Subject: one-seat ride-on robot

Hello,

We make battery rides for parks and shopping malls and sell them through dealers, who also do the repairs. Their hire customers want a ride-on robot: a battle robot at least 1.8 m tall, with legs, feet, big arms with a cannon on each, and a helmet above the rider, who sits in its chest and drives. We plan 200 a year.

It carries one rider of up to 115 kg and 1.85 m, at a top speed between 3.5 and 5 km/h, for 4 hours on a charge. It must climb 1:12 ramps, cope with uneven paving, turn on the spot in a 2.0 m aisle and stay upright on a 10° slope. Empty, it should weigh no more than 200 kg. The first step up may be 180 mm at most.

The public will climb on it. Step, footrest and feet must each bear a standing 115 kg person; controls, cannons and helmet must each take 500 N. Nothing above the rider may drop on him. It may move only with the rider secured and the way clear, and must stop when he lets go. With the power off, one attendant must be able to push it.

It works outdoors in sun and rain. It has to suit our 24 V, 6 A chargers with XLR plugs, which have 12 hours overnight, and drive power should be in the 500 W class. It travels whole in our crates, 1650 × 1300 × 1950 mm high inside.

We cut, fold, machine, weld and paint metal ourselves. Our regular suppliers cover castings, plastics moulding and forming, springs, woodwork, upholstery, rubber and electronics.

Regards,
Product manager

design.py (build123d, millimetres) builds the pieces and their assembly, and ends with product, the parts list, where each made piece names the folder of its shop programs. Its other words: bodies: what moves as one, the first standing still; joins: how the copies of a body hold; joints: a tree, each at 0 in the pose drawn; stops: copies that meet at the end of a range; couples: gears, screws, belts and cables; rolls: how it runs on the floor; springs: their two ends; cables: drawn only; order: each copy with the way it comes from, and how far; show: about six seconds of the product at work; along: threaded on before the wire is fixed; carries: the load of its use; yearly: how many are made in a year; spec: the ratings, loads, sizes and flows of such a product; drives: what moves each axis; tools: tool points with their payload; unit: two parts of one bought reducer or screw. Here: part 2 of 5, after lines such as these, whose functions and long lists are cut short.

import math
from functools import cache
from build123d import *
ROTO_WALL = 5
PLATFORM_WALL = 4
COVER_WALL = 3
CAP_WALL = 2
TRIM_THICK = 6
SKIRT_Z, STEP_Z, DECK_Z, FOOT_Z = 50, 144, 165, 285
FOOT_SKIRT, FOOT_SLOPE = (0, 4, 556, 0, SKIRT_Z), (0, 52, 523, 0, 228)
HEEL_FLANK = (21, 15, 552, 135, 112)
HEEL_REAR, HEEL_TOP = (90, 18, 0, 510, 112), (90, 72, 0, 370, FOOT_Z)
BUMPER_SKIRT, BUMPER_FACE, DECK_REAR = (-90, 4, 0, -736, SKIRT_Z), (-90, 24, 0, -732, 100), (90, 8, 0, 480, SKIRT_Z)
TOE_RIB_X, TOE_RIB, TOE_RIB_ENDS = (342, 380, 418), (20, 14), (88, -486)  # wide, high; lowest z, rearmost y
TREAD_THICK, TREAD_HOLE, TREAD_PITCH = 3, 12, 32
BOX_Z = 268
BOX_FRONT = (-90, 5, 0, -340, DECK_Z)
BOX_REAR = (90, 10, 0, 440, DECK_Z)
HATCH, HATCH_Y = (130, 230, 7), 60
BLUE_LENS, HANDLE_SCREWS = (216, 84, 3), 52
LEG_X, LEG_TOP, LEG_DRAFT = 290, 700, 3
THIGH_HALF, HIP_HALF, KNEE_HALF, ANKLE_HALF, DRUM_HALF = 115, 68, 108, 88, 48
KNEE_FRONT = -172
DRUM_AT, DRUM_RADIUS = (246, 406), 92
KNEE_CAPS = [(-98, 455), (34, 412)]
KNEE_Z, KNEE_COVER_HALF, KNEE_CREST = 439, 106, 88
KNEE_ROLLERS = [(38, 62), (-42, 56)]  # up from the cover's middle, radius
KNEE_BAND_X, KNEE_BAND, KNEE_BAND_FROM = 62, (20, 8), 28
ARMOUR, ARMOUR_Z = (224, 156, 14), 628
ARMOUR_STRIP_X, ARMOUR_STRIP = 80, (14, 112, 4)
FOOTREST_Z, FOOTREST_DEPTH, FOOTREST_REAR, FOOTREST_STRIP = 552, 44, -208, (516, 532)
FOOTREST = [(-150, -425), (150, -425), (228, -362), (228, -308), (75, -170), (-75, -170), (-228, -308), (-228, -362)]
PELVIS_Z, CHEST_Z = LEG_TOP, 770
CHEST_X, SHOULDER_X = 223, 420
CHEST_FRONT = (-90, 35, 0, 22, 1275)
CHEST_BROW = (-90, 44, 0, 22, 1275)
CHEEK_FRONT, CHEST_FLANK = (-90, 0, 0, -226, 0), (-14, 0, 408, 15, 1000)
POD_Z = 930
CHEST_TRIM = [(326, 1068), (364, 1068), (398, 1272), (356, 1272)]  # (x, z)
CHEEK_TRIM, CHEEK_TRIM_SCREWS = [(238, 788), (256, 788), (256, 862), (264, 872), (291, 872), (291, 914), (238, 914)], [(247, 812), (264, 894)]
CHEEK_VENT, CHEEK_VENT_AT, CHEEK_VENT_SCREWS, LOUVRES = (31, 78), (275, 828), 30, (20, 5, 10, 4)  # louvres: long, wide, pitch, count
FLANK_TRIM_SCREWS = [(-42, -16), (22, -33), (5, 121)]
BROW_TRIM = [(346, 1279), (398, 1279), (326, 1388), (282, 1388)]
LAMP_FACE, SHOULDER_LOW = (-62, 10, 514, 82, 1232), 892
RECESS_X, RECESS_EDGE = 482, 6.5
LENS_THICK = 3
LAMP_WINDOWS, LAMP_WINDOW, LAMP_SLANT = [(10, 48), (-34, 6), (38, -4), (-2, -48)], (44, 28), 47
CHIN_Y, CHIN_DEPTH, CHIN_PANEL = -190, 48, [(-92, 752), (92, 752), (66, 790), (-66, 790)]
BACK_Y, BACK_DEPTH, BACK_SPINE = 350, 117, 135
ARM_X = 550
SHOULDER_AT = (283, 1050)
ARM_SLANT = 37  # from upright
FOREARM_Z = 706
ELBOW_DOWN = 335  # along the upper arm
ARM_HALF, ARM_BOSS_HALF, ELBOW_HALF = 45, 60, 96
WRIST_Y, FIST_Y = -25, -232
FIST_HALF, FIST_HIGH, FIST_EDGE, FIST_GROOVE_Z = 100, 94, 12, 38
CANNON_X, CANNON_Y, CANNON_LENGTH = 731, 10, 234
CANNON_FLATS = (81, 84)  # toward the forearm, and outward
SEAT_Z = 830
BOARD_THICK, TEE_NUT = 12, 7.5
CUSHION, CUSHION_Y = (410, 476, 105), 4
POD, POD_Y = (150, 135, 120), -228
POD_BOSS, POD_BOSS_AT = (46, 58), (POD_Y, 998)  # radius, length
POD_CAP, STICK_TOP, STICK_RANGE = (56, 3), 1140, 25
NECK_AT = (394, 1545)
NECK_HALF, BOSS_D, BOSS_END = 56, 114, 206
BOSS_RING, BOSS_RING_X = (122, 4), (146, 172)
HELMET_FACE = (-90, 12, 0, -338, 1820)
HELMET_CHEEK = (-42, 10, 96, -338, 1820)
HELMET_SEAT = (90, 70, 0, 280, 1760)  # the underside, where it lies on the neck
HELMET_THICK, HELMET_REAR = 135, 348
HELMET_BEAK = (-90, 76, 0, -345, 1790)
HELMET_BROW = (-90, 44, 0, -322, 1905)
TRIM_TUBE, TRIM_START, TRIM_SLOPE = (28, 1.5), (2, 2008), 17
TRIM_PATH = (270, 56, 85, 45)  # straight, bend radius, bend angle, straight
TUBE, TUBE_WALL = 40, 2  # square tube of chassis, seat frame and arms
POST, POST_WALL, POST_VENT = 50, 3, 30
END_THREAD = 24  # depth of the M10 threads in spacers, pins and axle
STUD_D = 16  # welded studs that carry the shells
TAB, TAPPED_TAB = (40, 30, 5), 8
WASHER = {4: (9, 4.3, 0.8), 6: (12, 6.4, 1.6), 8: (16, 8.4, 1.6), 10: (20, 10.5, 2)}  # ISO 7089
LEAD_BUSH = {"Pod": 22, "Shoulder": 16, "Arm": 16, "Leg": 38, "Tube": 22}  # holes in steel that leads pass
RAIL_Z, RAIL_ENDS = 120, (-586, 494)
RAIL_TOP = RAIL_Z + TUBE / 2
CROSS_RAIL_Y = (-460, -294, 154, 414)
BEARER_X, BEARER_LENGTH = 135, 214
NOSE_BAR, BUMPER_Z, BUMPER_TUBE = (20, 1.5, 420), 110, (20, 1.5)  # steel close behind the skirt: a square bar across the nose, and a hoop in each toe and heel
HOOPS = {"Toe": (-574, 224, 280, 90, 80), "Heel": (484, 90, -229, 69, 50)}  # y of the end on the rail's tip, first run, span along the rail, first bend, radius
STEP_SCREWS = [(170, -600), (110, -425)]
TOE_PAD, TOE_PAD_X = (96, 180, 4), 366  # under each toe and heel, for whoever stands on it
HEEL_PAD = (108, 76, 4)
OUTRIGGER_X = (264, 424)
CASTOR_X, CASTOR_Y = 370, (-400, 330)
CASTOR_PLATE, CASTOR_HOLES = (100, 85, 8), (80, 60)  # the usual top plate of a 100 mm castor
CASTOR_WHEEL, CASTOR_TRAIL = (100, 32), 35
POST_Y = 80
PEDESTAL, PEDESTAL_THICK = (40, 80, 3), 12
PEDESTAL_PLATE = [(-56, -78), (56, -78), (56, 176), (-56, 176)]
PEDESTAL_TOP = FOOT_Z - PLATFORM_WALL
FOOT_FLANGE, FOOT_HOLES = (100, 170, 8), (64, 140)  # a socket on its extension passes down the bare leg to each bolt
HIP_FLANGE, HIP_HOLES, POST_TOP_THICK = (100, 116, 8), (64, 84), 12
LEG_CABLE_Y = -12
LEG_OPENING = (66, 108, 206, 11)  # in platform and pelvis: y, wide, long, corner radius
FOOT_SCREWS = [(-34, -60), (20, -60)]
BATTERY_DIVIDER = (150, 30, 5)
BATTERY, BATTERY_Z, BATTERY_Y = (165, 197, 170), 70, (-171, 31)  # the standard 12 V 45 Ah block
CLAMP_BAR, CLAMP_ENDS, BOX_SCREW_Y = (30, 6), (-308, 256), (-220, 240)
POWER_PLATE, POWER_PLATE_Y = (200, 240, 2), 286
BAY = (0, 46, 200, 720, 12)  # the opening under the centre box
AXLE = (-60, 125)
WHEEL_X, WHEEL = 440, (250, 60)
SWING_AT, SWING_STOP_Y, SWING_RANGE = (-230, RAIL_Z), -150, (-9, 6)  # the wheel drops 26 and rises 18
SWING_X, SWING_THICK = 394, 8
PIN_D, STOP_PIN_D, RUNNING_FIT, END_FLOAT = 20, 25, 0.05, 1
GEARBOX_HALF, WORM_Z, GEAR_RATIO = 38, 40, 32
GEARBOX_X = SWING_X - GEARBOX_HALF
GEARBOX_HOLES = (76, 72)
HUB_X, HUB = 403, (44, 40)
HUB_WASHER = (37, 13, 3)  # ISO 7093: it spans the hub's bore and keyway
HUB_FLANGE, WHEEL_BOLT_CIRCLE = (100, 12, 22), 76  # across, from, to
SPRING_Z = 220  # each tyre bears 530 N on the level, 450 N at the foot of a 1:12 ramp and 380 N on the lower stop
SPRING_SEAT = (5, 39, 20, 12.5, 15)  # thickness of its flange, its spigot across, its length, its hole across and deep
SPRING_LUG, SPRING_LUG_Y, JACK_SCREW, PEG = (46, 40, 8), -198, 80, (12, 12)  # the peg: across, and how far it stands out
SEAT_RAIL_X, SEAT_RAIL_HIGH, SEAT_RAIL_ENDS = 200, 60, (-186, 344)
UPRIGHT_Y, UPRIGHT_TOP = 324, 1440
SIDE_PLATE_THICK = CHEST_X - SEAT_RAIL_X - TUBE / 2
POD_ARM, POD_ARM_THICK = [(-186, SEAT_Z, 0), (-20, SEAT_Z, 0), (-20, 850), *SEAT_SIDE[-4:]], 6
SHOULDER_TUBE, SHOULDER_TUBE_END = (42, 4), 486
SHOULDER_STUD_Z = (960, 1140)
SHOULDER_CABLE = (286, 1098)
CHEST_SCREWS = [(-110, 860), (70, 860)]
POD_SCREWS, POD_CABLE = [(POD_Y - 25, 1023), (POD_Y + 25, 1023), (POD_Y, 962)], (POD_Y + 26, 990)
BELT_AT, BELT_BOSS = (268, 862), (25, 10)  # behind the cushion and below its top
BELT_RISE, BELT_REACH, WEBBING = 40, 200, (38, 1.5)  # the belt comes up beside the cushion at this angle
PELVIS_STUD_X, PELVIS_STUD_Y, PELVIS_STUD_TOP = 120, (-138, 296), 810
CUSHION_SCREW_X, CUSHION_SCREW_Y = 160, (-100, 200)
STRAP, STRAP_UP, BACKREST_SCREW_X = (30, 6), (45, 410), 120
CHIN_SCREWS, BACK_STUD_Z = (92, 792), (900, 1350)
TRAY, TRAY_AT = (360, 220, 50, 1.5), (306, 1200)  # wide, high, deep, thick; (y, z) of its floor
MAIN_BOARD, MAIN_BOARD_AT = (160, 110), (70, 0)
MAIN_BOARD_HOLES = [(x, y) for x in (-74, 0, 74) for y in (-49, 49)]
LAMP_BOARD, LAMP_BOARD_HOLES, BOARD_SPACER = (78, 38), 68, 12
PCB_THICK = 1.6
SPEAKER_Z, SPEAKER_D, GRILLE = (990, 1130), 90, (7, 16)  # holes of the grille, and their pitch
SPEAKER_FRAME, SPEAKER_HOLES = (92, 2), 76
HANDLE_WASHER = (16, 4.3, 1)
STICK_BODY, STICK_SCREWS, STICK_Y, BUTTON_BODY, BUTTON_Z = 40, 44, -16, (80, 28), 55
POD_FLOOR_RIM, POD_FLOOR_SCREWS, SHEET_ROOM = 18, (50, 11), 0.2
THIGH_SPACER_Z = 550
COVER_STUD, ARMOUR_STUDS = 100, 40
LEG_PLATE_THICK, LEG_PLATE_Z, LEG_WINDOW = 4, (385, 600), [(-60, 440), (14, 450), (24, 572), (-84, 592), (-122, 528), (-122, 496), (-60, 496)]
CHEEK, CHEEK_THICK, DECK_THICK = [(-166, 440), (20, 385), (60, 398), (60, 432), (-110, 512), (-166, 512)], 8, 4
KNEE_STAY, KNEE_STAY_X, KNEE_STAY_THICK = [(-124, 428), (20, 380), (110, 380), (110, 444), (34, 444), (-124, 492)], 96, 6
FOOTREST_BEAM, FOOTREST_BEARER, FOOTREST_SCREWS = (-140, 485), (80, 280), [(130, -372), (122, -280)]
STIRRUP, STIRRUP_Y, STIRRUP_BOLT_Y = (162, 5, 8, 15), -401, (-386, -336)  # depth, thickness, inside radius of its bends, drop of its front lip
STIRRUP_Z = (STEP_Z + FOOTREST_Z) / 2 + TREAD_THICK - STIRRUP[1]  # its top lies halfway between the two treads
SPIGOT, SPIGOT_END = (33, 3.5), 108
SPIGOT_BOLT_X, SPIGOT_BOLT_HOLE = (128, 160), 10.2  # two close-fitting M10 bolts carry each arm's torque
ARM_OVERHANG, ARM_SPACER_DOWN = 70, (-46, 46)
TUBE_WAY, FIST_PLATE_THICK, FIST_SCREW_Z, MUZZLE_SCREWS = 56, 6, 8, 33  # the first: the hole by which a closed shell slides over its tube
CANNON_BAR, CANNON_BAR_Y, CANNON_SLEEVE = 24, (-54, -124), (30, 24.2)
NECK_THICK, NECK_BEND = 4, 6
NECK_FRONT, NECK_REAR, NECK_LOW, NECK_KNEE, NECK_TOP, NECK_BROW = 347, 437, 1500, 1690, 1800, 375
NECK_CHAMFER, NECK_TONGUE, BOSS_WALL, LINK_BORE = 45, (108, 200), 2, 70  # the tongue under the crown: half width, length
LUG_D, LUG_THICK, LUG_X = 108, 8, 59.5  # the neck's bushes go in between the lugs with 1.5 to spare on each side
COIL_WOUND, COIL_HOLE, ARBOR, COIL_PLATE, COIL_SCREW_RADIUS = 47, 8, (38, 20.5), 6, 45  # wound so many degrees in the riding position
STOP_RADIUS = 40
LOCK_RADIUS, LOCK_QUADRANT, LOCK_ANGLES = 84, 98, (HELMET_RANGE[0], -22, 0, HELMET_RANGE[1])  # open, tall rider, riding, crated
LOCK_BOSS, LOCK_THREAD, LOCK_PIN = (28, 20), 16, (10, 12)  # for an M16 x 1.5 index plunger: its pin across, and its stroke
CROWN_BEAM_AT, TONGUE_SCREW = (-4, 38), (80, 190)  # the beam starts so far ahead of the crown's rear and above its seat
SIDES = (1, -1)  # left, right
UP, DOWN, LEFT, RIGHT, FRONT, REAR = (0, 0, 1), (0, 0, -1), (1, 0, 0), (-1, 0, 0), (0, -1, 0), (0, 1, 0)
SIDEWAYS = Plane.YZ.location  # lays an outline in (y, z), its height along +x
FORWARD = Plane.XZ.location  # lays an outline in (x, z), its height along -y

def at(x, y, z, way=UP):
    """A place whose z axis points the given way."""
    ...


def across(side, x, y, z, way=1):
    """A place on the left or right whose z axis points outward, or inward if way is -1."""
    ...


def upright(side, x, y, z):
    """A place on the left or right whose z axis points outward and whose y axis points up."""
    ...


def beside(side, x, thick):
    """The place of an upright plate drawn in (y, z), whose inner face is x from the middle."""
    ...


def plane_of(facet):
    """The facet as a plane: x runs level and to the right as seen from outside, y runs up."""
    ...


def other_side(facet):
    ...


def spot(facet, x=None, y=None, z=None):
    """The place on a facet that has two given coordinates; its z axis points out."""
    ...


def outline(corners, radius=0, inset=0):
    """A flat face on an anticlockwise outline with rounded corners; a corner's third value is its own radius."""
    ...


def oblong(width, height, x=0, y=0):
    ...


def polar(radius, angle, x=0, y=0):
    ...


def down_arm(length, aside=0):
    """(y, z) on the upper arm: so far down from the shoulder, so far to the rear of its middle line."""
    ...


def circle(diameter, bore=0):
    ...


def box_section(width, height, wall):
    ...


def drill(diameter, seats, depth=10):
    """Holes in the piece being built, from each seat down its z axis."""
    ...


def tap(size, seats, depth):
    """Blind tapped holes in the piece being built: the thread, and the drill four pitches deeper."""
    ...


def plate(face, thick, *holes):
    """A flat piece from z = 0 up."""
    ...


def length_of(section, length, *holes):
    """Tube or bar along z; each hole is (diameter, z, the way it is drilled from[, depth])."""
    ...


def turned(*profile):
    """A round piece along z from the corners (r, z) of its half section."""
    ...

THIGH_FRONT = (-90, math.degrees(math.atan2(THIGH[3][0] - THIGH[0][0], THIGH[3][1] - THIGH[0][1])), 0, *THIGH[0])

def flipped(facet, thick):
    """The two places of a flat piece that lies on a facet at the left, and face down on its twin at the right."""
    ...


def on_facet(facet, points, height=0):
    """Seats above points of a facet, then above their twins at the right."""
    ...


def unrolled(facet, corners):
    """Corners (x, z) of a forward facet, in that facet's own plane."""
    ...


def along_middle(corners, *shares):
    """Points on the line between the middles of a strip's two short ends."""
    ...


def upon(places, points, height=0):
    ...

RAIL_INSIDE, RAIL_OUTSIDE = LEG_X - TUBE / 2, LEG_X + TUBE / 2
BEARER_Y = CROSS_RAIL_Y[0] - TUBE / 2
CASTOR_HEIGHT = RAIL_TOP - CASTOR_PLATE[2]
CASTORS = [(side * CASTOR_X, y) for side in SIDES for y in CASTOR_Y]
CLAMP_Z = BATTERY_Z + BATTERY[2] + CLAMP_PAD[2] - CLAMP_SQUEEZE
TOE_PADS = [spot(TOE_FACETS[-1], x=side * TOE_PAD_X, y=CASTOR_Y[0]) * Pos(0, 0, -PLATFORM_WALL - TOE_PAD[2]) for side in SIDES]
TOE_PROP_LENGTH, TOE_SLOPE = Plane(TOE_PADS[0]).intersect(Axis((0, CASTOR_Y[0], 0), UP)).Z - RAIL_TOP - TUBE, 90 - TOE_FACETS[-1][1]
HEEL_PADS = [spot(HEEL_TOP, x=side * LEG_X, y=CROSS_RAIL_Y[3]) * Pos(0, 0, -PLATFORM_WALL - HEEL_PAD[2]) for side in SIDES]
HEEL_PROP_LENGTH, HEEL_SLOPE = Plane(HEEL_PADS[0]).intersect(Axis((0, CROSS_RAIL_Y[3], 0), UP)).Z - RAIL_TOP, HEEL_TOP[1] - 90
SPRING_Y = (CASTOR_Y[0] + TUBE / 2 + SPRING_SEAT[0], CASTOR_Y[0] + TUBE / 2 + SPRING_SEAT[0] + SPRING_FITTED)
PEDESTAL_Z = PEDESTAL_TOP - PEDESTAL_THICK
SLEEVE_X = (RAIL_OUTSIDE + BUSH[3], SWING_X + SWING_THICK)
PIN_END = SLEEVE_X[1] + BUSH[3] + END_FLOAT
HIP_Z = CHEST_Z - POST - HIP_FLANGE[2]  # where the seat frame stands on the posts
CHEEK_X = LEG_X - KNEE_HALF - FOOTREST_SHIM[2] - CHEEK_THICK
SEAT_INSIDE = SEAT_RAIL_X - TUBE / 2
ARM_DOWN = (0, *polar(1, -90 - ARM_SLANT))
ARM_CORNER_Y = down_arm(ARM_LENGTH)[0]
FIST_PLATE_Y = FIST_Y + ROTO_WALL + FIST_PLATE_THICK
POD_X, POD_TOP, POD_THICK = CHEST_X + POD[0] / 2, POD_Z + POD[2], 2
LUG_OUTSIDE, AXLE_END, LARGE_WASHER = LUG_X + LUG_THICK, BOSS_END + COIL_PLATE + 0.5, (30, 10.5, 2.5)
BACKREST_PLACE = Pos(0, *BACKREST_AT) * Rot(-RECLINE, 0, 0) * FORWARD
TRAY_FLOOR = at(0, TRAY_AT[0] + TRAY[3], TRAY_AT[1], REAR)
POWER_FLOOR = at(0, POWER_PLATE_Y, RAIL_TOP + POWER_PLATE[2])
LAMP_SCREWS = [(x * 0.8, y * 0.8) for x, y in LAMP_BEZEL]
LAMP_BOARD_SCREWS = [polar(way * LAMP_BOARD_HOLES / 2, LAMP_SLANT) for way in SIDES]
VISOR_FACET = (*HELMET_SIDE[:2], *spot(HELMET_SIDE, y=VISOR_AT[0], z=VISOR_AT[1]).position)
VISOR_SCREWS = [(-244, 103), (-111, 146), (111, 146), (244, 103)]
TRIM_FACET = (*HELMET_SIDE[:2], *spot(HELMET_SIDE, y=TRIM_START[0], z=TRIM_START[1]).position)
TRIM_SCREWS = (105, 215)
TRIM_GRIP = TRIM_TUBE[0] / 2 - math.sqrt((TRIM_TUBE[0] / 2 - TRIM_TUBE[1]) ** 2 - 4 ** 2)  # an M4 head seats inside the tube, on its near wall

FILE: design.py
CHEEK_FACET = (*HELMET_CHEEK[:2], *spot(HELMET_CHEEK, x=116, z=1848).position)
MODULES = {  # bought electrical units: what they are screwed to, where, and the size of their case
    "Motor driver": (POWER_FLOOR, (0, -53), (150, 90, 42)),
    "Contactor": (POWER_FLOOR, (-40, 43), (58, 56, 72)),
    "Main fuse": (POWER_FLOOR, (50, 34), (60, 44, 36)),
    "Probe module": (POWER_FLOOR, (48, 95), (60, 44, 16)),
    "Light junction": (POWER_FLOOR, (-48, 95), (60, 36, 16)),
    "Converter": (TRAY_FLOOR, (-105, -68), (74, 52, 30)),
    "Sound module": (TRAY_FLOOR, (-105, 4), (70, 50, 20)),
    "Radio receiver": (TRAY_FLOOR, (-105, 70), (50, 36, 16)),
    "Card reader": (at(200, 290, PELVIS_Z, DOWN), (0, 0), (70, 90, 18)),
}
BELT_X = CHEST_X - SIDE_PLATE_THICK - BELT_BOSS[1] - 3
NECK_SLANT = -plane_of(HELMET_SEAT).offset(-NECK_THICK).to_local_coords(Vector(0, NECK_FRONT, NECK_KNEE)).Z / math.sin(math.radians(HELMET_SEAT[1] - 45))
STRIP_LEADS = [*(spot(facet, y=90, z=82) for facet in (FOOT_SKIRT, other_side(FOOT_SKIRT))), spot(BUMPER_SKIRT, x=0, z=74)]
FOOTREST_LEAD = spot((180, 4, -FOOTREST[2][0], 0, FOOTREST_Z - FOOTREST_DEPTH), y=-335, z=sum(FOOTREST_STRIP) / 2)
CANNON_LEAD_Y = sum(CANNON_BAR_Y) / 2
NECK_INSIDE, LOCK_AT = NECK_HALF - NECK_THICK, (NECK_AT[0], NECK_AT[1] - LOCK_RADIUS)
STOP_AT = (NECK_AT[0], NECK_AT[1] + STOP_RADIUS)
CROWN_ROOT = spot(HELMET_SEAT, x=0, y=HELMET_REAR) * Pos(0, *CROWN_BEAM_AT) * Rot(-90, 0, 0)
CROWN_TIP = plane_of(HELMET_BROW).offset(-ROTO_WALL - FIST_PLATE_THICK).intersect(Axis.Z.located(CROWN_ROOT))
CROWN_BEAM_LENGTH, CROWN_BEAM_BEVEL = (CROWN_TIP - CROWN_ROOT.position).length, HELMET_BROW[1] + HELMET_SEAT[1] - 90
PLATFORM_OPENINGS = [(DECK_Z, *BAY), *((FOOT_Z, side * LEG_X, *LEG_OPENING) for side in SIDES)]
PELVIS_OPENINGS = [(PELVIS_Z, side * LEG_X, *LEG_OPENING) for side in SIDES]
TRIM_END = (*polar(TRIM_PATH[3], 180 + TRIM_PATH[2], *polar(TRIM_PATH[1], 90 + TRIM_PATH[2], -TRIM_PATH[0], -TRIM_PATH[1])), 0)
WASHERED = {  # screws with a washer
    **dict.fromkeys(("Visor", "Tongue"), 4),
    **dict.fromkeys(("Box", "Foot", "Fist", "Crown", "Pod cap"), 6),
    **dict.fromkeys(("Thigh", "Knee", "Armour", "Pelvis", "Chin", "Back", "Shoulder", "Arm", "Disc", "Forearm", "Cannon"), 8),
    **dict.fromkeys(("Knee cap", "Elbow cap", "Neck cap"), 10),
}
INSERTS = {  # the screws that go into each polyethylene shell, and what they grip
    "Chest": {"Chest screw": SIDE_PLATE_THICK, **dict.fromkeys(("Chest trim screw", "Brow trim screw", "Cheek trim screw", "Cheek vent screw", "Flank trim screw"), TRIM_THICK)},
    "Shoulder": {"Bezel screw": 2 * LENS_THICK},
    "Cannon": {"Muzzle screw": CAP_WALL},
    "Crown": {"Face screw": TRIM_THICK, "Lip screw": TRIM_THICK, "Visor screw": COVER_WALL, "Trim screw": TRIM_GRIP, "Tongue screw": NECK_THICK},
}
EAR = 3  # thickness of a module's ears

PLACES = {
    # chassis
    "Side rail": [at(s * LEG_X, RAIL_ENDS[0], RAIL_Z, REAR) for s in SIDES],
    "Cross rail": [at(-RAIL_INSIDE, y, RAIL_Z, LEFT) for y in CROSS_RAIL_Y],
    "Step bearer": [at(s * BEARER_X, BEARER_Y, RAIL_Z, FRONT) for s in (1, 0, -1)],
    "Nose bar": [at(-NOSE_BAR[2] / 2, BEARER_Y - BEARER_LENGTH - NOSE_BAR[0] / 2, BUMPER_Z, LEFT)],
    **{f"{end} hoop": [Pos(s * RAIL_OUTSIDE, hoop[0], BUMPER_Z) * Rot(0, 90 - 90 * s, 0) for s in SIDES] for end, hoop in HOOPS.items()},
    "Step tab": [Pos(s * x, y, RAIL_TOP - TAPPED_TAB) * Rot(0, 0, turn) for s in SIDES for (x, y), turn in zip(STEP_SCREWS, (90, 0))],
    "Outrigger": [across(s, OUTRIGGER_X[0], y, RAIL_TOP + TUBE / 2) for s in SIDES for y in CASTOR_Y],
    "Toe prop": [at(s * TOE_PAD_X, CASTOR_Y[0], RAIL_TOP + TUBE) for s in SIDES],
    "Toe pad": TOE_PADS,
    "Heel prop": [at(s * LEG_X, CROSS_RAIL_Y[3], RAIL_TOP) for s in SIDES],
    "Heel pad": HEEL_PADS,
    "Castor plate": [at(x, y, CASTOR_HEIGHT) for x, y in CASTORS],
    "Pedestal": [at(s * LEG_X, POST_Y, RAIL_TOP) for s in SIDES],
    "Pedestal plate": [at(LEG_X, 0, PEDESTAL_Z), Pos(-LEG_X, 0, PEDESTAL_TOP) * Rot(0, 180, 0)],
    "Leg lead bush": [at(s * LEG_X, LEG_CABLE_Y, PEDESTAL_TOP) for s in SIDES],
    "Swing pin": [across(s, RAIL_INSIDE, *SWING_AT) for s in SIDES],
    "Stop pin": [across(s, RAIL_INSIDE, SWING_STOP_Y, RAIL_Z) for s in SIDES],
    "Spring peg": [at(s * TOE_PAD_X, CASTOR_Y[0] - TUBE / 2, SPRING_Z, REAR) for s in SIDES],
    "Battery tray": [at(0, sum(CROSS_RAIL_Y[1:3]) / 2, BATTERY_Z - 2)],
    "Battery divider": [at(0, (sum(BATTERY_Y) + BATTERY_DIVIDER[2]) / 2, BATTERY_Z + BATTERY_DIVIDER[1] / 2, FRONT)],
    "Clamp post": [at(0, y, RAIL_TOP) for y in CROSS_RAIL_Y[1:3]],
    "Power plate": [at(0, POWER_PLATE_Y, RAIL_TOP)],
    # castors and drives
    "Castor top": [at(x, y, CASTOR_HEIGHT) for x, y in CASTORS],
    "Castor fork": [at(x, y, 0) for x, y in CASTORS],
    "Castor wheel": [at(x, y + CASTOR_TRAIL, CASTOR_WHEEL[0] / 2, LEFT) for x, y in CASTORS],
    "Castor bolt with thread lock": [at(*hole, CASTOR_HEIGHT - 4, DOWN) for x, y in CASTORS for hole in oblong(*CASTOR_HOLES, x, y)],
    "Swing arm": [beside(s, SWING_X, SWING_THICK) for s in SIDES],
    "Swing sleeve": [across(s, SLEEVE_X[0], *SWING_AT) for s in SIDES],
    "Swing bush": [across(s, x, *SWING_AT, way) for s in SIDES for x, way in zip(SLEEVE_X, (-1, 1))],
    "Swing washer": [across(s, PIN_END, *SWING_AT) for s in SIDES],
    "Swing screw with thread lock": [across(s, PIN_END + LARGE_WASHER[2], *SWING_AT) for s in SIDES],
    "Spring lug": [at(s * TOE_PAD_X, SPRING_LUG_Y, SPRING_Z, REAR) * Rot(0, 0, 90 - 90 * s) for s in SIDES],
    "Spring seat": [at(s * TOE_PAD_X, y, SPRING_Z, way) for s in SIDES for y, way in zip(SPRING_Y, (REAR, FRONT))],
    "Jack screw": [at(s * TOE_PAD_X, SPRING_Y[1] + SPRING_SEAT[0] - SPRING_SEAT[4] + JACK_SCREW, SPRING_Z, REAR) for s in SIDES],
    "Jack nut": [at(s * TOE_PAD_X, SPRING_LUG_Y + SPRING_LUG[2], SPRING_Z, REAR) for s in SIDES],
    "Drive spring": [at(s * TOE_PAD_X, SPRING_Y[0], SPRING_Z, REAR) for s in SIDES],
    "Gearbox": [at(s * GEARBOX_X, *AXLE) for s in SIDES],
    "Output shaft": [across(s, GEARBOX_X, *AXLE) for s in SIDES],
    "Output bearing": [across(s, GEARBOX_X + way * 24, *AXLE, way) for s in SIDES for way in SIDES],
    **{name: [at(s * GEARBOX_X, AXLE[0], AXLE[1] + WORM_Z, REAR) * Rot(0, 0, 90 - 90 * s) for s in SIDES]
       for name in ("Motor stator", "Motor rotor", "Motor brake", "Brake lever", "Motor encoder")},
    "Rotor bearing": [at(s * GEARBOX_X, AXLE[0] + y, AXLE[1] + WORM_Z, REAR) for s in SIDES for y in (-48, 44, 210)],
    "Gearbox bolt with thread lock": [across(s, SWING_X + SWING_THICK, *hole) for s in SIDES for hole in oblong(*GEARBOX_HOLES, *AXLE)],
    **{name: [across(s, HUB_X, *AXLE) for s in SIDES] for name in ("Shaft key", "Wheel hub")},
    "Hub washer": [across(s, HUB_X + HUB[1], *AXLE) for s in SIDES],
    "Hub nut": [across(s, HUB_X + HUB[1] + HUB_WASHER[2], *AXLE) for s in SIDES],
    **{name: [across(s, WHEEL_X, *AXLE) for s in SIDES] for name in ("Wheel rim", "Tyre")},
    "Wheel bolt with thread lock": [across(s, HUB_X + HUB_FLANGE[2] + 6, *polar(WHEEL_BOLT_CIRCLE / 2, 45 + 90 * k, *AXLE)) for s in SIDES for k in range(4)],
    # batteries and platform
    "Battery": [at(0, y, BATTERY_Z) for y in BATTERY_Y],
    "Clamp bar": [at(0, 0, CLAMP_Z)],
    "Clamp pad": [at(0, sum(BATTERY_Y) / 2, CLAMP_Z, DOWN)],
    "Box stud": [at(0, y, CLAMP_Z + CLAMP_BAR[1]) for y in BOX_SCREW_Y],
    "Clamp bolt": [at(0, y, CLAMP_Z + CLAMP_BAR[1]) for y in CROSS_RAIL_Y[1:3]],
    "Platform": [Pos()],
    "Step plate": [at(0, 0, STEP_Z)],
    "Step screw": [at(s * x, y, STEP_Z + TREAD_THICK) for s in SIDES for x, y in STEP_SCREWS],
    "Toe rib": [at(s * x - TOE_RIB[0] / 2, 0, 0, LEFT) for s in SIDES for x in TOE_RIB_X],
    "Side strip": [spot(f, y=-200, z=82) for f in (FOOT_SKIRT, other_side(FOOT_SKIRT))],
    "Front strip": [spot(BUMPER_SKIRT, x=0, z=74)],
    "Base probe": [place for s, flank in zip(SIDES, (HEEL_FLANK, other_side(HEEL_FLANK)))
                   for place in (spot(flank, y=225, z=170), spot(HEEL_REAR, x=s * 280, z=170), spot(BUMPER_FACE, x=s * 175, z=140))],
    **{name: [spot(DECK_REAR, x=0, z=90)] for name in ("Release body", "Release knob")},
    "Centre box": [Pos()],
    "Box screw": [at(0, y, BOX_Z) for y in BOX_SCREW_Y],
    "Hatch handle": [at(0, HATCH_Y, BOX_Z + HATCH[2])],
    "Blue lens": [spot(BOX_FRONT, x=0, z=215)],
    "Main switch": [spot(BOX_REAR, x=48, z=218)],
    "Charge socket": [spot(BOX_REAR, x=-48, z=218)],
    # legs
    "Leg post": [at(s * LEG_X, POST_Y, PEDESTAL_TOP + FOOT_FLANGE[2]) for s in SIDES],
    "Foot flange": [at(s * LEG_X, POST_Y, PEDESTAL_TOP) for s in SIDES],
    "Post top": [at(s * LEG_X, POST_Y, HIP_Z - POST_TOP_THICK) for s in SIDES],
    "Foot bolt with thread lock": [at(*hole, PEDESTAL_TOP + FOOT_FLANGE[2]) for s in SIDES for hole in oblong(*FOOT_HOLES, s * LEG_X, POST_Y)],
    "Hip bolt with thread lock": [at(*hole, HIP_Z + HIP_FLANGE[2]) for s in SIDES for hole in oblong(*HIP_HOLES, s * LEG_X, POST_Y)],
    "Leg plate": [at(s * LEG_X - LEG_PLATE_THICK / 2, 0, 0, LEFT) for s in SIDES],
    "Knee spacer": [across(s, LEG_X - KNEE_HALF, *cap) for s in SIDES for cap in KNEE_CAPS],
    "Knee stub": [across(s, LEG_X - POST / 2, POST_Y, KNEE_CAPS[1][1], -1) for s in SIDES],
    "Knee stay": [beside(s, LEG_X - KNEE_STAY_X - KNEE_STAY_THICK, KNEE_STAY_THICK) for s in SIDES],
    "Thigh spacer": [across(s, LEG_X - THIGH_HALF + COVER_WALL, POST_Y, THIGH_SPACER_Z) for s in SIDES],
    "Thigh screw": [across(s, LEG_X + way * THIGH_HALF, POST_Y, THIGH_SPACER_Z, way) for s in SIDES for way in SIDES],
    "Leg half left": [Pos(s * LEG_X, 0, 0) for s in SIDES],
    "Leg half right": [Pos(s * LEG_X, 0, 0) for s in SIDES],
    "Knee cover": [at(s * LEG_X, KNEE_FRONT, KNEE_Z, FRONT) for s in SIDES],
    "Thigh armour": [spot(THIGH_FRONT, x=s * LEG_X, z=ARMOUR_Z) for s in SIDES],
    "Thigh panel": [at(s * (LEG_X + way * (THIGH_HALF + TRIM_THICK / 2)) - TRIM_THICK / 2, 0, 0, LEFT) for s in SIDES for way in SIDES],
    "Knee cap": [across(s, LEG_X + KNEE_HALF, *cap) for s in SIDES for cap in KNEE_CAPS],
    "Drum lens": [across(s, LEG_X + way * DRUM_HALF, *DRUM_AT, way) for s in SIDES for way in SIDES],
    # footrest
    "Footrest cheek": [beside(s, CHEEK_X, CHEEK_THICK) for s in SIDES],
    "Footrest shim": [across(s, CHEEK_X + CHEEK_THICK, *cap) for s in SIDES for cap in KNEE_CAPS],
    "Footrest beam": [at(-CHEEK_X, *FOOTREST_BEAM, LEFT)],
    "Footrest bearer": [at(s * FOOTREST_BEARER[0], FOOTREST_BEAM[0] + TUBE / 2, FOOTREST_BEAM[1] + TUBE, FRONT) for s in SIDES],
    "Bearer plug": [at(s * FOOTREST_BEARER[0], FOOTREST_BEAM[0] + TUBE / 2, FOOTREST_BEAM[1] + TUBE, REAR) for s in SIDES],
    "Footrest deck": [at(0, 0, FOOTREST_BEAM[1] + 1.5 * TUBE)],
    "Stirrup stud": [across(s, FOOTREST_BEARER[0] - TUBE / 2, y, FOOTREST_BEAM[1] + TUBE) for s in SIDES for y in STIRRUP_BOLT_Y],
    "Stirrup": [at(0, STIRRUP_Y, STIRRUP_Z)],
    "Stirrup bolt": [across(s, FOOTREST_BEARER[0] + TUBE / 2 + STIRRUP[1], y, FOOTREST_BEAM[1] + TUBE) for s in SIDES for y in STIRRUP_BOLT_Y],
    "Footrest shell": [Pos()],
    "Footrest strip": [Pos()],
    "Footrest tread": [at(0, 0, FOOTREST_Z)],
    "Tread screw": [at(s * x, y, FOOTREST_Z + TREAD_THICK) for s in SIDES for x, y in FOOTREST_SCREWS],
    "Tread nut": [at(s * x, y, FOOTREST_BEAM[1] + 1.5 * TUBE, DOWN) for s in SIDES for x, y in FOOTREST_SCREWS],
    "Footrest bolt with thread lock": [across(s, CHEEK_X, *cap, -1) for s in SIDES for cap in KNEE_CAPS],
    # seat frame
    "Hip flange": [at(s * LEG_X, POST_Y, HIP_Z) for s in SIDES],
    "Hip beam": [at(-LEG_X - HIP_FLANGE[0] / 2 + 5, POST_Y, CHEST_Z - POST / 2, LEFT)],
    "Seat rail": [at(s * SEAT_RAIL_X, SEAT_RAIL_ENDS[0], SEAT_Z - SEAT_RAIL_HIGH / 2, REAR) for s in SIDES],
    "Seat cross rail": [at(-SEAT_INSIDE, y, z, LEFT) for y, z in ((SEAT_RAIL_ENDS[0] + TUBE / 2, SEAT_Z - TUBE / 2 - 10), (UPRIGHT_Y, SEAT_Z - TUBE / 2 - 10), (UPRIGHT_Y, UPRIGHT_TOP - TUBE / 2))],
    "Back upright": [at(s * SEAT_RAIL_X, UPRIGHT_Y, SEAT_Z) for s in SIDES],
    "Upright plug": [at(s * SEAT_RAIL_X, UPRIGHT_Y, UPRIGHT_TOP) for s in SIDES],
    "Pod arm": [beside(s, CHEST_X - SIDE_PLATE_THICK - POD_ARM_THICK, POD_ARM_THICK) for s in SIDES],
    "Seat side": [beside(s, CHEST_X - SIDE_PLATE_THICK, SIDE_PLATE_THICK) for s in SIDES],
    "Shoulder tube": [at(-SHOULDER_TUBE_END, *SHOULDER_AT, LEFT)],
    "Tube lead bush": [at(0, SHOULDER_AT[0] + SHOULDER_TUBE[0] / 2, SHOULDER_AT[1], REAR)],
    "Shoulder stud": [across(s, CHEST_X, UPRIGHT_Y, z) for s in SIDES for z in SHOULDER_STUD_Z],
    "Backrest strap": [BACKREST_PLACE * Pos(0, up, -STRAP[1]) for up in STRAP_UP],
    "Seat tab": [at(s * CUSHION_SCREW_X, y, SEAT_Z - TAB[2]) for s in SIDES for y in CUSHION_SCREW_Y],
    "Pelvis stud": [at(s * PELVIS_STUD_X, y, PELVIS_STUD_TOP, DOWN) for s in SIDES for y in PELVIS_STUD_Y],
    "Chin stud": [at(s * CHIN_SCREWS[0], SEAT_RAIL_ENDS[0], CHIN_SCREWS[1], FRONT) for s in SIDES],
    "Back stud": [at(s * (SEAT_INSIDE - STUD_D / 2), UPRIGHT_Y - 14, z, REAR) for s in SIDES for z in BACK_STUD_Z],
    "Belt boss": [across(s, CHEST_X - SIDE_PLATE_THICK, *BELT_AT, -1) for s in SIDES],
    "Neck lug": [beside(s, LUG_X, LUG_THICK) for s in SIDES],
    "Lock boss": [across(1, LUG_OUTSIDE, *LOCK_AT)],
    **{name: [across(1, LUG_OUTSIDE + LOCK_BOSS[1], *LOCK_AT)] for name in ("Lock body", "Lock pin")},
    "Control tray": [at(0, *TRAY_AT, REAR)],
    # torso
    "Pelvis": [Pos()],
    "Pelvis screw": [at(s * PELVIS_STUD_X, y, PELVIS_Z, DOWN) for s in SIDES for y in PELVIS_STUD_Y],
    "Stop box": [at(0, -95, PELVIS_Z, DOWN)],
    "Stop button": [at(0, -120, PELVIS_Z - 27, FRONT)],
    "Chin": [Pos()],
    "Chin screw": [at(s * CHIN_SCREWS[0], CHIN_Y - CHIN_DEPTH, CHIN_SCREWS[1], FRONT) for s in SIDES],
    **{name: [Pos()] for name in ("Chest left", "Chest right", "Shoulder left", "Shoulder right", "Back cover")},
    "Chest screw": [across(s, CHEST_X - SIDE_PLATE_THICK, *hole, -1) for s in SIDES for hole in CHEST_SCREWS],
    "Chest trim": flipped(CHEST_FRONT, TRIM_THICK),
    "Brow trim": flipped(CHEST_BROW, TRIM_THICK),
    "Chest trim screw": on_facet(CHEST_FRONT, along_middle(unrolled(CHEST_FRONT, CHEST_TRIM), 0.15, 0.85), TRIM_THICK),
    "Brow trim screw": on_facet(CHEST_BROW, along_middle(unrolled(CHEST_BROW, BROW_TRIM), 0.2, 0.8), TRIM_THICK),
    "Cheek trim": flipped(CHEEK_FRONT, TRIM_THICK),
    "Cheek trim screw": on_facet(CHEEK_FRONT, CHEEK_TRIM_SCREWS, TRIM_THICK),
    "Cheek vent": on_facet(CHEEK_FRONT, [CHEEK_VENT_AT]),
    "Cheek vent screw": upon(on_facet(CHEEK_FRONT, [CHEEK_VENT_AT]), [(0, way * CHEEK_VENT_SCREWS) for way in SIDES], TRIM_THICK),
    "Flank trim": flipped(CHEST_FLANK, TRIM_THICK),
    "Flank trim screw": on_facet(CHEST_FLANK, FLANK_TRIM_SCREWS, TRIM_THICK),
    "Shoulder screw": [across(s, RECESS_X, UPRIGHT_Y, z) for s in SIDES for z in SHOULDER_STUD_Z],
    "Lamp lens": flipped(LAMP_FACE, LENS_THICK),
    "Lamp bezel": [place * Pos(0, 0, side * LENS_THICK) for place, side in zip(flipped(LAMP_FACE, LENS_THICK), SIDES)],
    "Bezel screw": on_facet(LAMP_FACE, LAMP_SCREWS, 2 * LENS_THICK),
    "Lamp spacer": on_facet(LAMP_FACE, LAMP_BOARD_SCREWS, -BOARD_SPACER),
    "Lamp spacer screw": on_facet(LAMP_FACE, LAMP_BOARD_SCREWS, 2 * LENS_THICK),
    "Lamp board": [seat * Rot(0, 0, side * LAMP_SLANT) for seat, side in zip(on_facet(LAMP_FACE, [(0, 0)], -BOARD_SPACER - PCB_THICK), SIDES)],
    "Lamp board screw": [seat * Rot(180, 0, 0) for seat in on_facet(LAMP_FACE, LAMP_BOARD_SCREWS, -BOARD_SPACER - PCB_THICK)],
    "Back screw": [at(s * (SEAT_INSIDE - STUD_D / 2), BACK_Y + BACK_DEPTH, z, REAR) for s in SIDES for z in BACK_STUD_Z],
    "Speaker": [at(0, BACK_Y + BACK_SPINE - COVER_WALL, z, FRONT) for z in SPEAKER_Z],
    "Main board": [TRAY_FLOOR * Pos(*MAIN_BOARD_AT, BOARD_SPACER - TRAY[3])],
    "Board standoff": upon([TRAY_FLOOR * Pos(MAIN_BOARD_AT)], MAIN_BOARD_HOLES, -TRAY[3]),
    "Board screw": upon([TRAY_FLOOR * Pos(MAIN_BOARD_AT)], MAIN_BOARD_HOLES, BOARD_SPACER - TRAY[3] + PCB_THICK),
    **{name: [floor * Pos(where)] for name, (floor, where, size) in MODULES.items()},
    # seat and pods
    **{name: [at(0, CUSHION_Y, SEAT_Z)] for name in ("Cushion", "Cushion cover", "Cushion board")},
    "Cushion nut": [at(s * CUSHION_SCREW_X, y, SEAT_Z + BOARD_THICK) for s in SIDES for y in CUSHION_SCREW_Y],
    "Cushion screw": [at(s * CUSHION_SCREW_X, y, SEAT_Z - TAB[2], DOWN) for s in SIDES for y in CUSHION_SCREW_Y],
    **{name: [BACKREST_PLACE] for name in ("Backrest", "Backrest cover", "Backrest board")},
    "Backrest nut": [BACKREST_PLACE * Pos(s * BACKREST_SCREW_X, up, BOARD_THICK) for up in STRAP_UP for s in SIDES],
    "Backrest screw": [BACKREST_PLACE * Pos(s * BACKREST_SCREW_X, up, -STRAP[1]) * Rot(180, 0, 0) for up in STRAP_UP for s in SIDES],
    "Belt reel": [Pos(0, *BELT_AT)],
    **{name: [Pos(0, *BELT_AT) * Rot(-BELT_RISE, 0, 0)] for name in ("Belt webbing", "Belt buckle")},
    "Belt washer": [across(s, BELT_X, *BELT_AT, -1) for s in SIDES],
    "Belt bolt with thread lock": [across(s, BELT_X - WASHER[10][2], *BELT_AT, -1) for s in SIDES],
    "Pod box": [at(s * POD_X, POD_Y, POD_TOP - POD_THICK) for s in SIDES],
    "Pod floor": [at(s * POD_X, POD_Y, POD_Z) for s in SIDES],
    "Pod floor screw": [at(s * POD_X + k * POD_FLOOR_SCREWS[0], POD_Y + way[1] * POD[1] / 2, POD_Z + POD_FLOOR_SCREWS[1], way) for s in SIDES for way in (FRONT, REAR) for k in SIDES],
    "Pod nut": [across(s, CHEST_X + POD_THICK, *hole) for s in SIDES for hole in POD_SCREWS],
    "Pod cap nut": [across(s, CHEST_X + POD[0] - POD_THICK, *POD_BOSS_AT, -1) for s in SIDES],
    "Pod screw": [across(s, CHEST_X - SIDE_PLATE_THICK - POD_ARM_THICK, *hole, -1) for s in SIDES for hole in POD_SCREWS],
    "Pod sleeve": [across(s, CHEST_X + POD[0], *POD_BOSS_AT) for s in SIDES],
    "Pod lead bush": [across(s, CHEST_X - SIDE_PLATE_THICK, *POD_CABLE, -1) for s in SIDES],
    "Shoulder lead bush": [across(s, CHEST_X - SIDE_PLATE_THICK, *SHOULDER_CABLE, -1) for s in SIDES],
    "Pod boss": [across(s, CHEST_X + POD[0], *POD_BOSS_AT) for s in SIDES],
    "Pod cap": [across(s, CHEST_X + POD[0] + POD_BOSS[1], *POD_BOSS_AT) for s in SIDES],
    "Pod cap screw": [across(s, CHEST_X + POD[0] + POD_BOSS[1] + POD_CAP[1], *POD_BOSS_AT) for s in SIDES],
    **{name: [at(s * POD_X, POD_Y + STICK_Y, POD_TOP) for s in SIDES] for name in ("Joystick base", "Joystick")},
    "Button panel": [at(s * POD_X, POD_Y - POD[1] / 2, POD_Z + BUTTON_Z, FRONT) for s in SIDES],
    # arms
    "Arm tube": [Plane((s * ARM_X, *down_arm(-ARM_OVERHANG)), x_dir=LEFT, z_dir=ARM_DOWN).location for s in SIDES],
    "Forearm tube": [at(s * ARM_X, ARM_CORNER_Y, FOREARM_Z, FRONT) for s in SIDES],
    "Fist plate": [at(s * ARM_X, FIST_PLATE_Y, FOREARM_Z, FRONT) for s in SIDES],
    "Arm spigot": [across(s, SPIGOT_END, *SHOULDER_AT) for s in SIDES],
    "Arm lead bush": [across(s, ARM_X + way * TUBE / 2, *SHOULDER_AT, way) for s in SIDES for way in SIDES],
    "Spigot bolt": [at(s * x, SHOULDER_AT[0], SHOULDER_AT[1] + SHOULDER_TUBE[0] / 2) for s in SIDES for x in SPIGOT_BOLT_X],
    "Spigot nut": [at(s * x, SHOULDER_AT[0], SHOULDER_AT[1] - SHOULDER_TUBE[0] / 2, DOWN) for s in SIDES for x in SPIGOT_BOLT_X],
    "Arm spacer": [across(s, ARM_X - ARM_BOSS_HALF + COVER_WALL, *down_arm(down)) for s in SIDES for down in ARM_SPACER_DOWN],
    "Elbow spacer": [across(s, ARM_X - ELBOW_HALF, *down_arm(ELBOW_DOWN)) for s in SIDES],
    "Arm half left": [Pos(s * ARM_X, 0, 0) for s in SIDES],
    "Arm half right": [Pos(s * ARM_X, 0, 0) for s in SIDES],
    "Arm screw": [across(s, ARM_X - ARM_BOSS_HALF, *down_arm(down), -1) for s in SIDES for down in ARM_SPACER_DOWN],
    "Shoulder disc": [Pos(s * (ARM_X + ARM_BOSS_HALF), *SHOULDER_AT) * Rot(-ARM_SLANT, 0, 0) * across(s, 0, 0, 0) for s in SIDES],
    "Disc screw": [across(s, ARM_X + ARM_BOSS_HALF + CAP_WALL, *down_arm(down)) for s in SIDES for down in ARM_SPACER_DOWN],
    "Elbow cap": [across(s, ARM_X + way * ELBOW_HALF, *down_arm(ELBOW_DOWN), way) for s in SIDES for way in SIDES],
    "Forearm": [Pos(s * ARM_X, 0, FOREARM_Z) * Rot(0, 90 - 90 * s, 0) for s in SIDES],
    "Fist screw": [at(s * ARM_X, FIST_Y, FOREARM_Z + way * FIST_SCREW_Z, FRONT) for s in SIDES for way in SIDES],
    "Cannon sleeve": [across(s, ARM_X - TUBE / 2, y, FOREARM_Z) for s in SIDES for y in CANNON_BAR_Y],
    "Cannon bar": [across(s, ARM_X - FIST_HALF + ROTO_WALL, y, FOREARM_Z) for s in SIDES for y in CANNON_BAR_Y],
    "Forearm screw": [across(s, ARM_X - FIST_HALF, y, FOREARM_Z, -1) for s in SIDES for y in CANNON_BAR_Y],
    "Cannon": [Pos(s * CANNON_X, CANNON_Y, FOREARM_Z) * Rot(0, 90 - 90 * s, 0) * FORWARD for s in SIDES],
    "Cannon screw": [across(s, CANNON_X + CANNON_FLATS[1], y, FOREARM_Z) for s in SIDES for y in CANNON_BAR_Y],
    "Muzzle": [at(s * CANNON_X, CANNON_Y - CANNON_LENGTH, FOREARM_Z, FRONT) for s in SIDES],
    # neck and helmet
    "Neck side": [beside(s, NECK_INSIDE, NECK_THICK) for s in SIDES],
    "Neck front": [Plane((0, NECK_FRONT, NECK_KNEE), x_dir=RIGHT, z_dir=(0, 1, 1)).location],
    "Neck back": [Plane((0, NECK_REAR, NECK_TOP - NECK_CHAMFER), x_dir=RIGHT, z_dir=(0, 1, 1)).location],
    "Neck sleeve": [at(-NECK_HALF, *NECK_AT, LEFT)],
    "Neck bush": [across(s, NECK_HALF, *NECK_AT) for s in SIDES],
    "Neck shim": [across(s, LUG_X, *NECK_AT, -1) for s in SIDES],
    "Neck link": [Plane((s * BOSS_END, *NECK_AT), x_dir=(0, -s, 0), z_dir=(-s, 0, 0)).location for s in SIDES],
    "Neck boss": [across(s, LUG_OUTSIDE + 3, *NECK_AT) for s in SIDES],
    "Boss ring": [across(s, x, *NECK_AT) for s in SIDES for x in BOSS_RING_X],
    "Neck axle": [at(0, *NECK_AT, LEFT)],
    "Spring arbor": [across(s, LUG_OUTSIDE, *NECK_AT) for s in SIDES],
    "Helmet spring left": [upright(1, LUG_X, *NECK_AT)],
    "Helmet spring right": [upright(-1, LUG_X, *NECK_AT)],
    "Spring plate": [upright(s, BOSS_END, *NECK_AT) for s in SIDES],
    "Spring plate screw": [across(s, BOSS_END + COIL_PLATE, NECK_AT[0] + k * COIL_SCREW_RADIUS, NECK_AT[1]) for s in SIDES for k in SIDES],
    "Stop stud": [at(-NECK_INSIDE, *STOP_AT, LEFT)],
    "Helmet stop washer": [across(s, NECK_HALF, *STOP_AT) for s in SIDES],

    "Helmet stop": [across(s, NECK_HALF + WASHER[8][2], *STOP_AT) for s in SIDES],
    "Axle washer": [across(s, AXLE_END, *NECK_AT) for s in SIDES],
    "Neck cap": [across(s, AXLE_END + LARGE_WASHER[2], *NECK_AT) for s in SIDES],
    "Crown bearer": [CROWN_ROOT * at(-NECK_INSIDE, 0, -TUBE / 2, LEFT)],
    "Crown beam": [CROWN_ROOT],
    "Crown plate": [Plane(CROWN_TIP, x_dir=LEFT, z_dir=plane_of(HELMET_BROW).z_dir).location * Rot(0, 0, 90)],
    "Tongue screw": [spot(HELMET_SEAT, x=s * TONGUE_SCREW[0], y=TONGUE_SCREW[1]) * at(0, 0, -NECK_THICK, DOWN) for s in SIDES],
    "Crown": [Pos()],
    "Face plate": [spot(HELMET_FACE, x=0, z=1850)],
    "Face cheek": on_facet(CHEEK_FACET, [(0, 0)]),
    "Helmet lip": [plane_of(HELMET_BEAK).location * Pos(0, 0, -TRIM_THICK)],
    "Visor": on_facet(VISOR_FACET, [(0, 0)]),
    "Visor screw": on_facet(VISOR_FACET, VISOR_SCREWS, COVER_WALL),
    **{f"Helmet trim {hand}": [seat * Rot(0, 0, side * TRIM_SLOPE) * Rot(0, 90 - 90 * side, 0)]
       for hand, seat, side in zip(("left", "right"), on_facet(TRIM_FACET, [(0, 0)], TRIM_TUBE[0] / 2), SIDES)},
    "Trim screw": on_facet(TRIM_FACET, [polar(-reach, TRIM_SLOPE) for reach in TRIM_SCREWS], TRIM_GRIP),
}
PLACES |= {
    "Foot screw": [at(s * (LEG_X + x), y, FOOT_Z) for s in SIDES for x, y in FOOT_SCREWS],
    "Handle screw": upon(PLACES["Hatch handle"], [(0, way * HANDLE_SCREWS) for way in SIDES], 6),
    "Lens screw": upon(PLACES["Blue lens"], oblong(BLUE_LENS[0] - 18, BLUE_LENS[1] - 18), BLUE_LENS[2]),
    "Blue lamp": [seat * Rot(180, 0, 0) for seat in upon(PLACES["Blue lens"], [(48, 0), (-48, 0)])],
    "Knee band": [cover * at(x - KNEE_BAND[0] / 2, 0, 0, LEFT) for cover in PLACES["Knee cover"] for x in (KNEE_BAND_X, -KNEE_BAND_X)],
    "Knee screw": upon(PLACES["Knee cover"], [(0, up) for up, radius in KNEE_ROLLERS], KNEE_CREST),
    "Knee stud": upon(PLACES["Knee cover"], [(0, up) for up, radius in KNEE_ROLLERS], KNEE_CREST - COVER_WALL - COVER_STUD),
    "Armour screw": upon(PLACES["Thigh armour"], [(0, 10 - ARMOUR_STUDS), (0, 10 + ARMOUR_STUDS)], ARMOUR[2]),
    "Armour stud": upon(PLACES["Thigh armour"], [(0, 10 - ARMOUR_STUDS), (0, 10 + ARMOUR_STUDS)], ARMOUR[2] - CAP_WALL - COVER_STUD),
    "Armour strip": upon(PLACES["Thigh armour"], [(ARMOUR_STRIP_X, 0), (-ARMOUR_STRIP_X, 0)], ARMOUR[2]),
    **{f"{cap} screw": upon(PLACES[cap], [(0, 0)], CAP_WALL) for cap in ("Knee cap", "Elbow cap", "Neck cap")},
    **{lamp: upon(PLACES[cap], [(0, 0)], CAP_WALL) for lamp, cap in (("Drum lamp", "Drum lens"), ("Disc lamp", "Shoulder disc"), ("Muzzle lamp", "Muzzle"))},
    "Muzzle screw": upon(PLACES["Muzzle"], [(0, way * MUZZLE_SCREWS) for way in SIDES], CAP_WALL),
    "Joystick screw": upon(PLACES["Joystick base"], oblong(STICK_SCREWS, STICK_SCREWS), 4),
    "Joystick nut": [seat * Rot(180, 0, 0) for seat in upon(PLACES["Joystick base"], oblong(STICK_SCREWS, STICK_SCREWS), -POD_THICK)],
    "Speaker screw": [seat * Rot(180, 0, 0) for seat in upon(PLACES["Speaker"], oblong(SPEAKER_HOLES, SPEAKER_HOLES), -COVER_WALL)],
    "Speaker nut": upon(PLACES["Speaker"], oblong(SPEAKER_HOLES, SPEAKER_HOLES), SPEAKER_FRAME[1]),
    "Stop screw": [seat * Rot(180, 0, 0) for seat in upon(PLACES["Stop box"], [(18, 0), (-18, 0)], -COVER_WALL)],
    "Crown screw": upon(PLACES["Crown plate"], [(0, way * FIST_SCREW_Z) for way in SIDES], FIST_PLATE_THICK + ROTO_WALL),
    "Face screw": upon(PLACES["Face plate"], [(60, 0), (-60, 0)], TRIM_THICK) + upon(PLACES["Face cheek"], [(0, -16), (0, 16)], TRIM_THICK),
    "Trim plug": [trim * end for trim in PLACES["Helmet trim left"] + PLACES["Helmet trim right"]
                  for end in (at(0, 0, 0, LEFT), at(*TRIM_END, (*polar(1, 180 + TRIM_PATH[2]), 0)))],
    "Lip screw": [seat * Rot(180, 0, 0) for seat in upon(PLACES["Helmet lip"], [(70, 28), (-70, 28)])],
    **{f"{name} screw": upon(PLACES[name], [(way * (size[0] / 2 + 8), 0) for way in SIDES], EAR) for name, (floor, where, size) in MODULES.items()},
}
PLACES |= {
    **{f"{name} washer": PLACES[f"{name} screw"] for name in WASHERED},
    **{f"{name} insert": sorted((seat * Pos(0, 0, -grip) for screw, grip in grips.items() for seat in PLACES[screw]), key=lambda seat: seat.position.X < 0)
       for name, grips in INSERTS.items()},
    **{nut: [seat * Rot(180, 0, 0) for seat in upon(PLACES[name], [(0, 0)], -grip - COVER_WALL)] for nut, name, grip in (
        ("Handle washer", "Handle screw", 6), ("Handle nut", "Handle screw", 6 + HANDLE_WASHER[2]), ("Lens nut", "Lens screw", BLUE_LENS[2]),
        ("Card reader nut", "Card reader screw", EAR), ("Switch nut", "Main switch", 0), ("Socket nut", "Charge socket", 0))},
    "Release nut": [PLACES["Release body"][0] * at(0, 0, -PLATFORM_WALL, DOWN)],
}


# ================================================================ chassis

def square_tube(length, *holes, size=TUBE, wall=TUBE_WALL):
    return length_of(box_section(size, size, wall), length, *holes)


def bevelled_tube(length, angle):
    """Square tube whose top end rises toward +y."""
    with BuildPart() as tube:
        add(square_tube(length + TUBE))
        split(bisect_by=Plane(Pos(0, 0, length) * Rot(angle, 0, 0)), keep=Keep.BOTTOM)
    return tube.part


def make_side_rail():
    return square_tube(RAIL_ENDS[1] - RAIL_ENDS[0], (PIN_D, SWING_AT[0] - RAIL_ENDS[0], LEFT), (STOP_PIN_D, SWING_STOP_Y - RAIL_ENDS[0], LEFT))


def make_cross_rail():
    return square_tube(2 * RAIL_INSIDE)


def make_step_bearer():
    return square_tube(BEARER_LENGTH)


def make_nose_bar():
    return square_tube(NOSE_BAR[2], size=NOSE_BAR[0], wall=NOSE_BAR[1])


def hoop_runs(end):
    """A hoop leaves the side rail squarely and comes back to it after two bends: its three straights, and the two angles."""
    y, first, span, angle, radius = HOOPS[end]
    reach = [radius * math.tan(math.radians(turn / 2)) for turn in (angle, 180 - angle)]
    middle = abs(span) / math.sin(math.radians(angle))
    return (first - reach[0], middle - sum(reach), first + middle * math.cos(math.radians(angle)) - reach[1]), (angle, 180 - angle)


def hoop(end):
    (straights, angles), (y, first, span, angle, radius) = hoop_runs(end), HOOPS[end]
    with BuildPart() as tube:
        with BuildLine() as path:
            run = Line((0, 0), (straights[0], 0))
            for turn, straight in zip(angles, straights[1:]):
                bend = JernArc(run @ 1, run % 1, radius, math.copysign(turn, span))
                run = Line(bend @ 1, bend @ 1 + (bend % 1) * straight)
        sweep(SIDEWAYS * circle(BUMPER_TUBE[0], BUMPER_TUBE[0] - 2 * BUMPER_TUBE[1]), path.wire())
    return tube.part


def make_toe_hoop():
    return hoop("Toe")


def make_heel_hoop():
    return hoop("Heel")


def make_outrigger():
    return square_tube(OUTRIGGER_X[1] - OUTRIGGER_X[0])


def make_step_tab():
    return plate(outline(oblong(*TAB[:2]), 2), TAPPED_TAB, (6, [(0, 0)]))


def make_toe_prop():
    """The drive spring bears on its rear face."""
    with BuildPart() as prop:
        add(bevelled_tube(TOE_PROP_LENGTH, TOE_SLOPE))
        drill(PEG[0], [at(0, TUBE / 2, SPRING_Z - RAIL_TOP - TUBE, REAR)], TUBE + 1)
    return prop.part


def make_toe_pad():
    return plate(outline(oblong(*TOE_PAD[:2]), 20), TOE_PAD[2], (10, [(0, 0)]))


def make_heel_prop():
    return bevelled_tube(HEEL_PROP_LENGTH, HEEL_SLOPE)


def make_heel_pad():
    return plate(outline(oblong(*HEEL_PAD[:2]), 20), HEEL_PAD[2], (10, [(0, 0)]))


def make_castor_plate():
    return plate(outline(oblong(*CASTOR_PLATE[:2]), 6), CASTOR_PLATE[2], (8, oblong(*CASTOR_HOLES)))


def make_pedestal():
    return length_of(box_section(*PEDESTAL), PEDESTAL_Z - RAIL_TOP)


def make_pedestal_plate():
    return plate(outline(PEDESTAL_PLATE, 10), PEDESTAL_THICK, (12, oblong(*FOOT_HOLES, 0, POST_Y)), (6, FOOT_SCREWS),
                 (LEAD_BUSH["Leg"], [(0, LEG_CABLE_Y)]), (outline(oblong(PEDESTAL[0] - 12, PEDESTAL[1] - 14), 8), [(0, POST_Y)]))


def make_swing_pin():
    length, seat, journal = PIN_END - RAIL_INSIDE, PIN_D / 2, (PIN_D - RUNNING_FIT) / 2
    with BuildPart() as pin:
        add(turned((0, 0), (seat - 0.5, 0), (seat, 0.5), (seat, TUBE - 1), (journal, TUBE), (journal, length - 1), (journal - 1, length), (0, length)))
        tap(10, [at(0, 0, length)], END_THREAD)
    return pin.part


def make_stop_pin():
    return length_of(circle(STOP_PIN_D), SLEEVE_X[1] + 2 - RAIL_INSIDE)
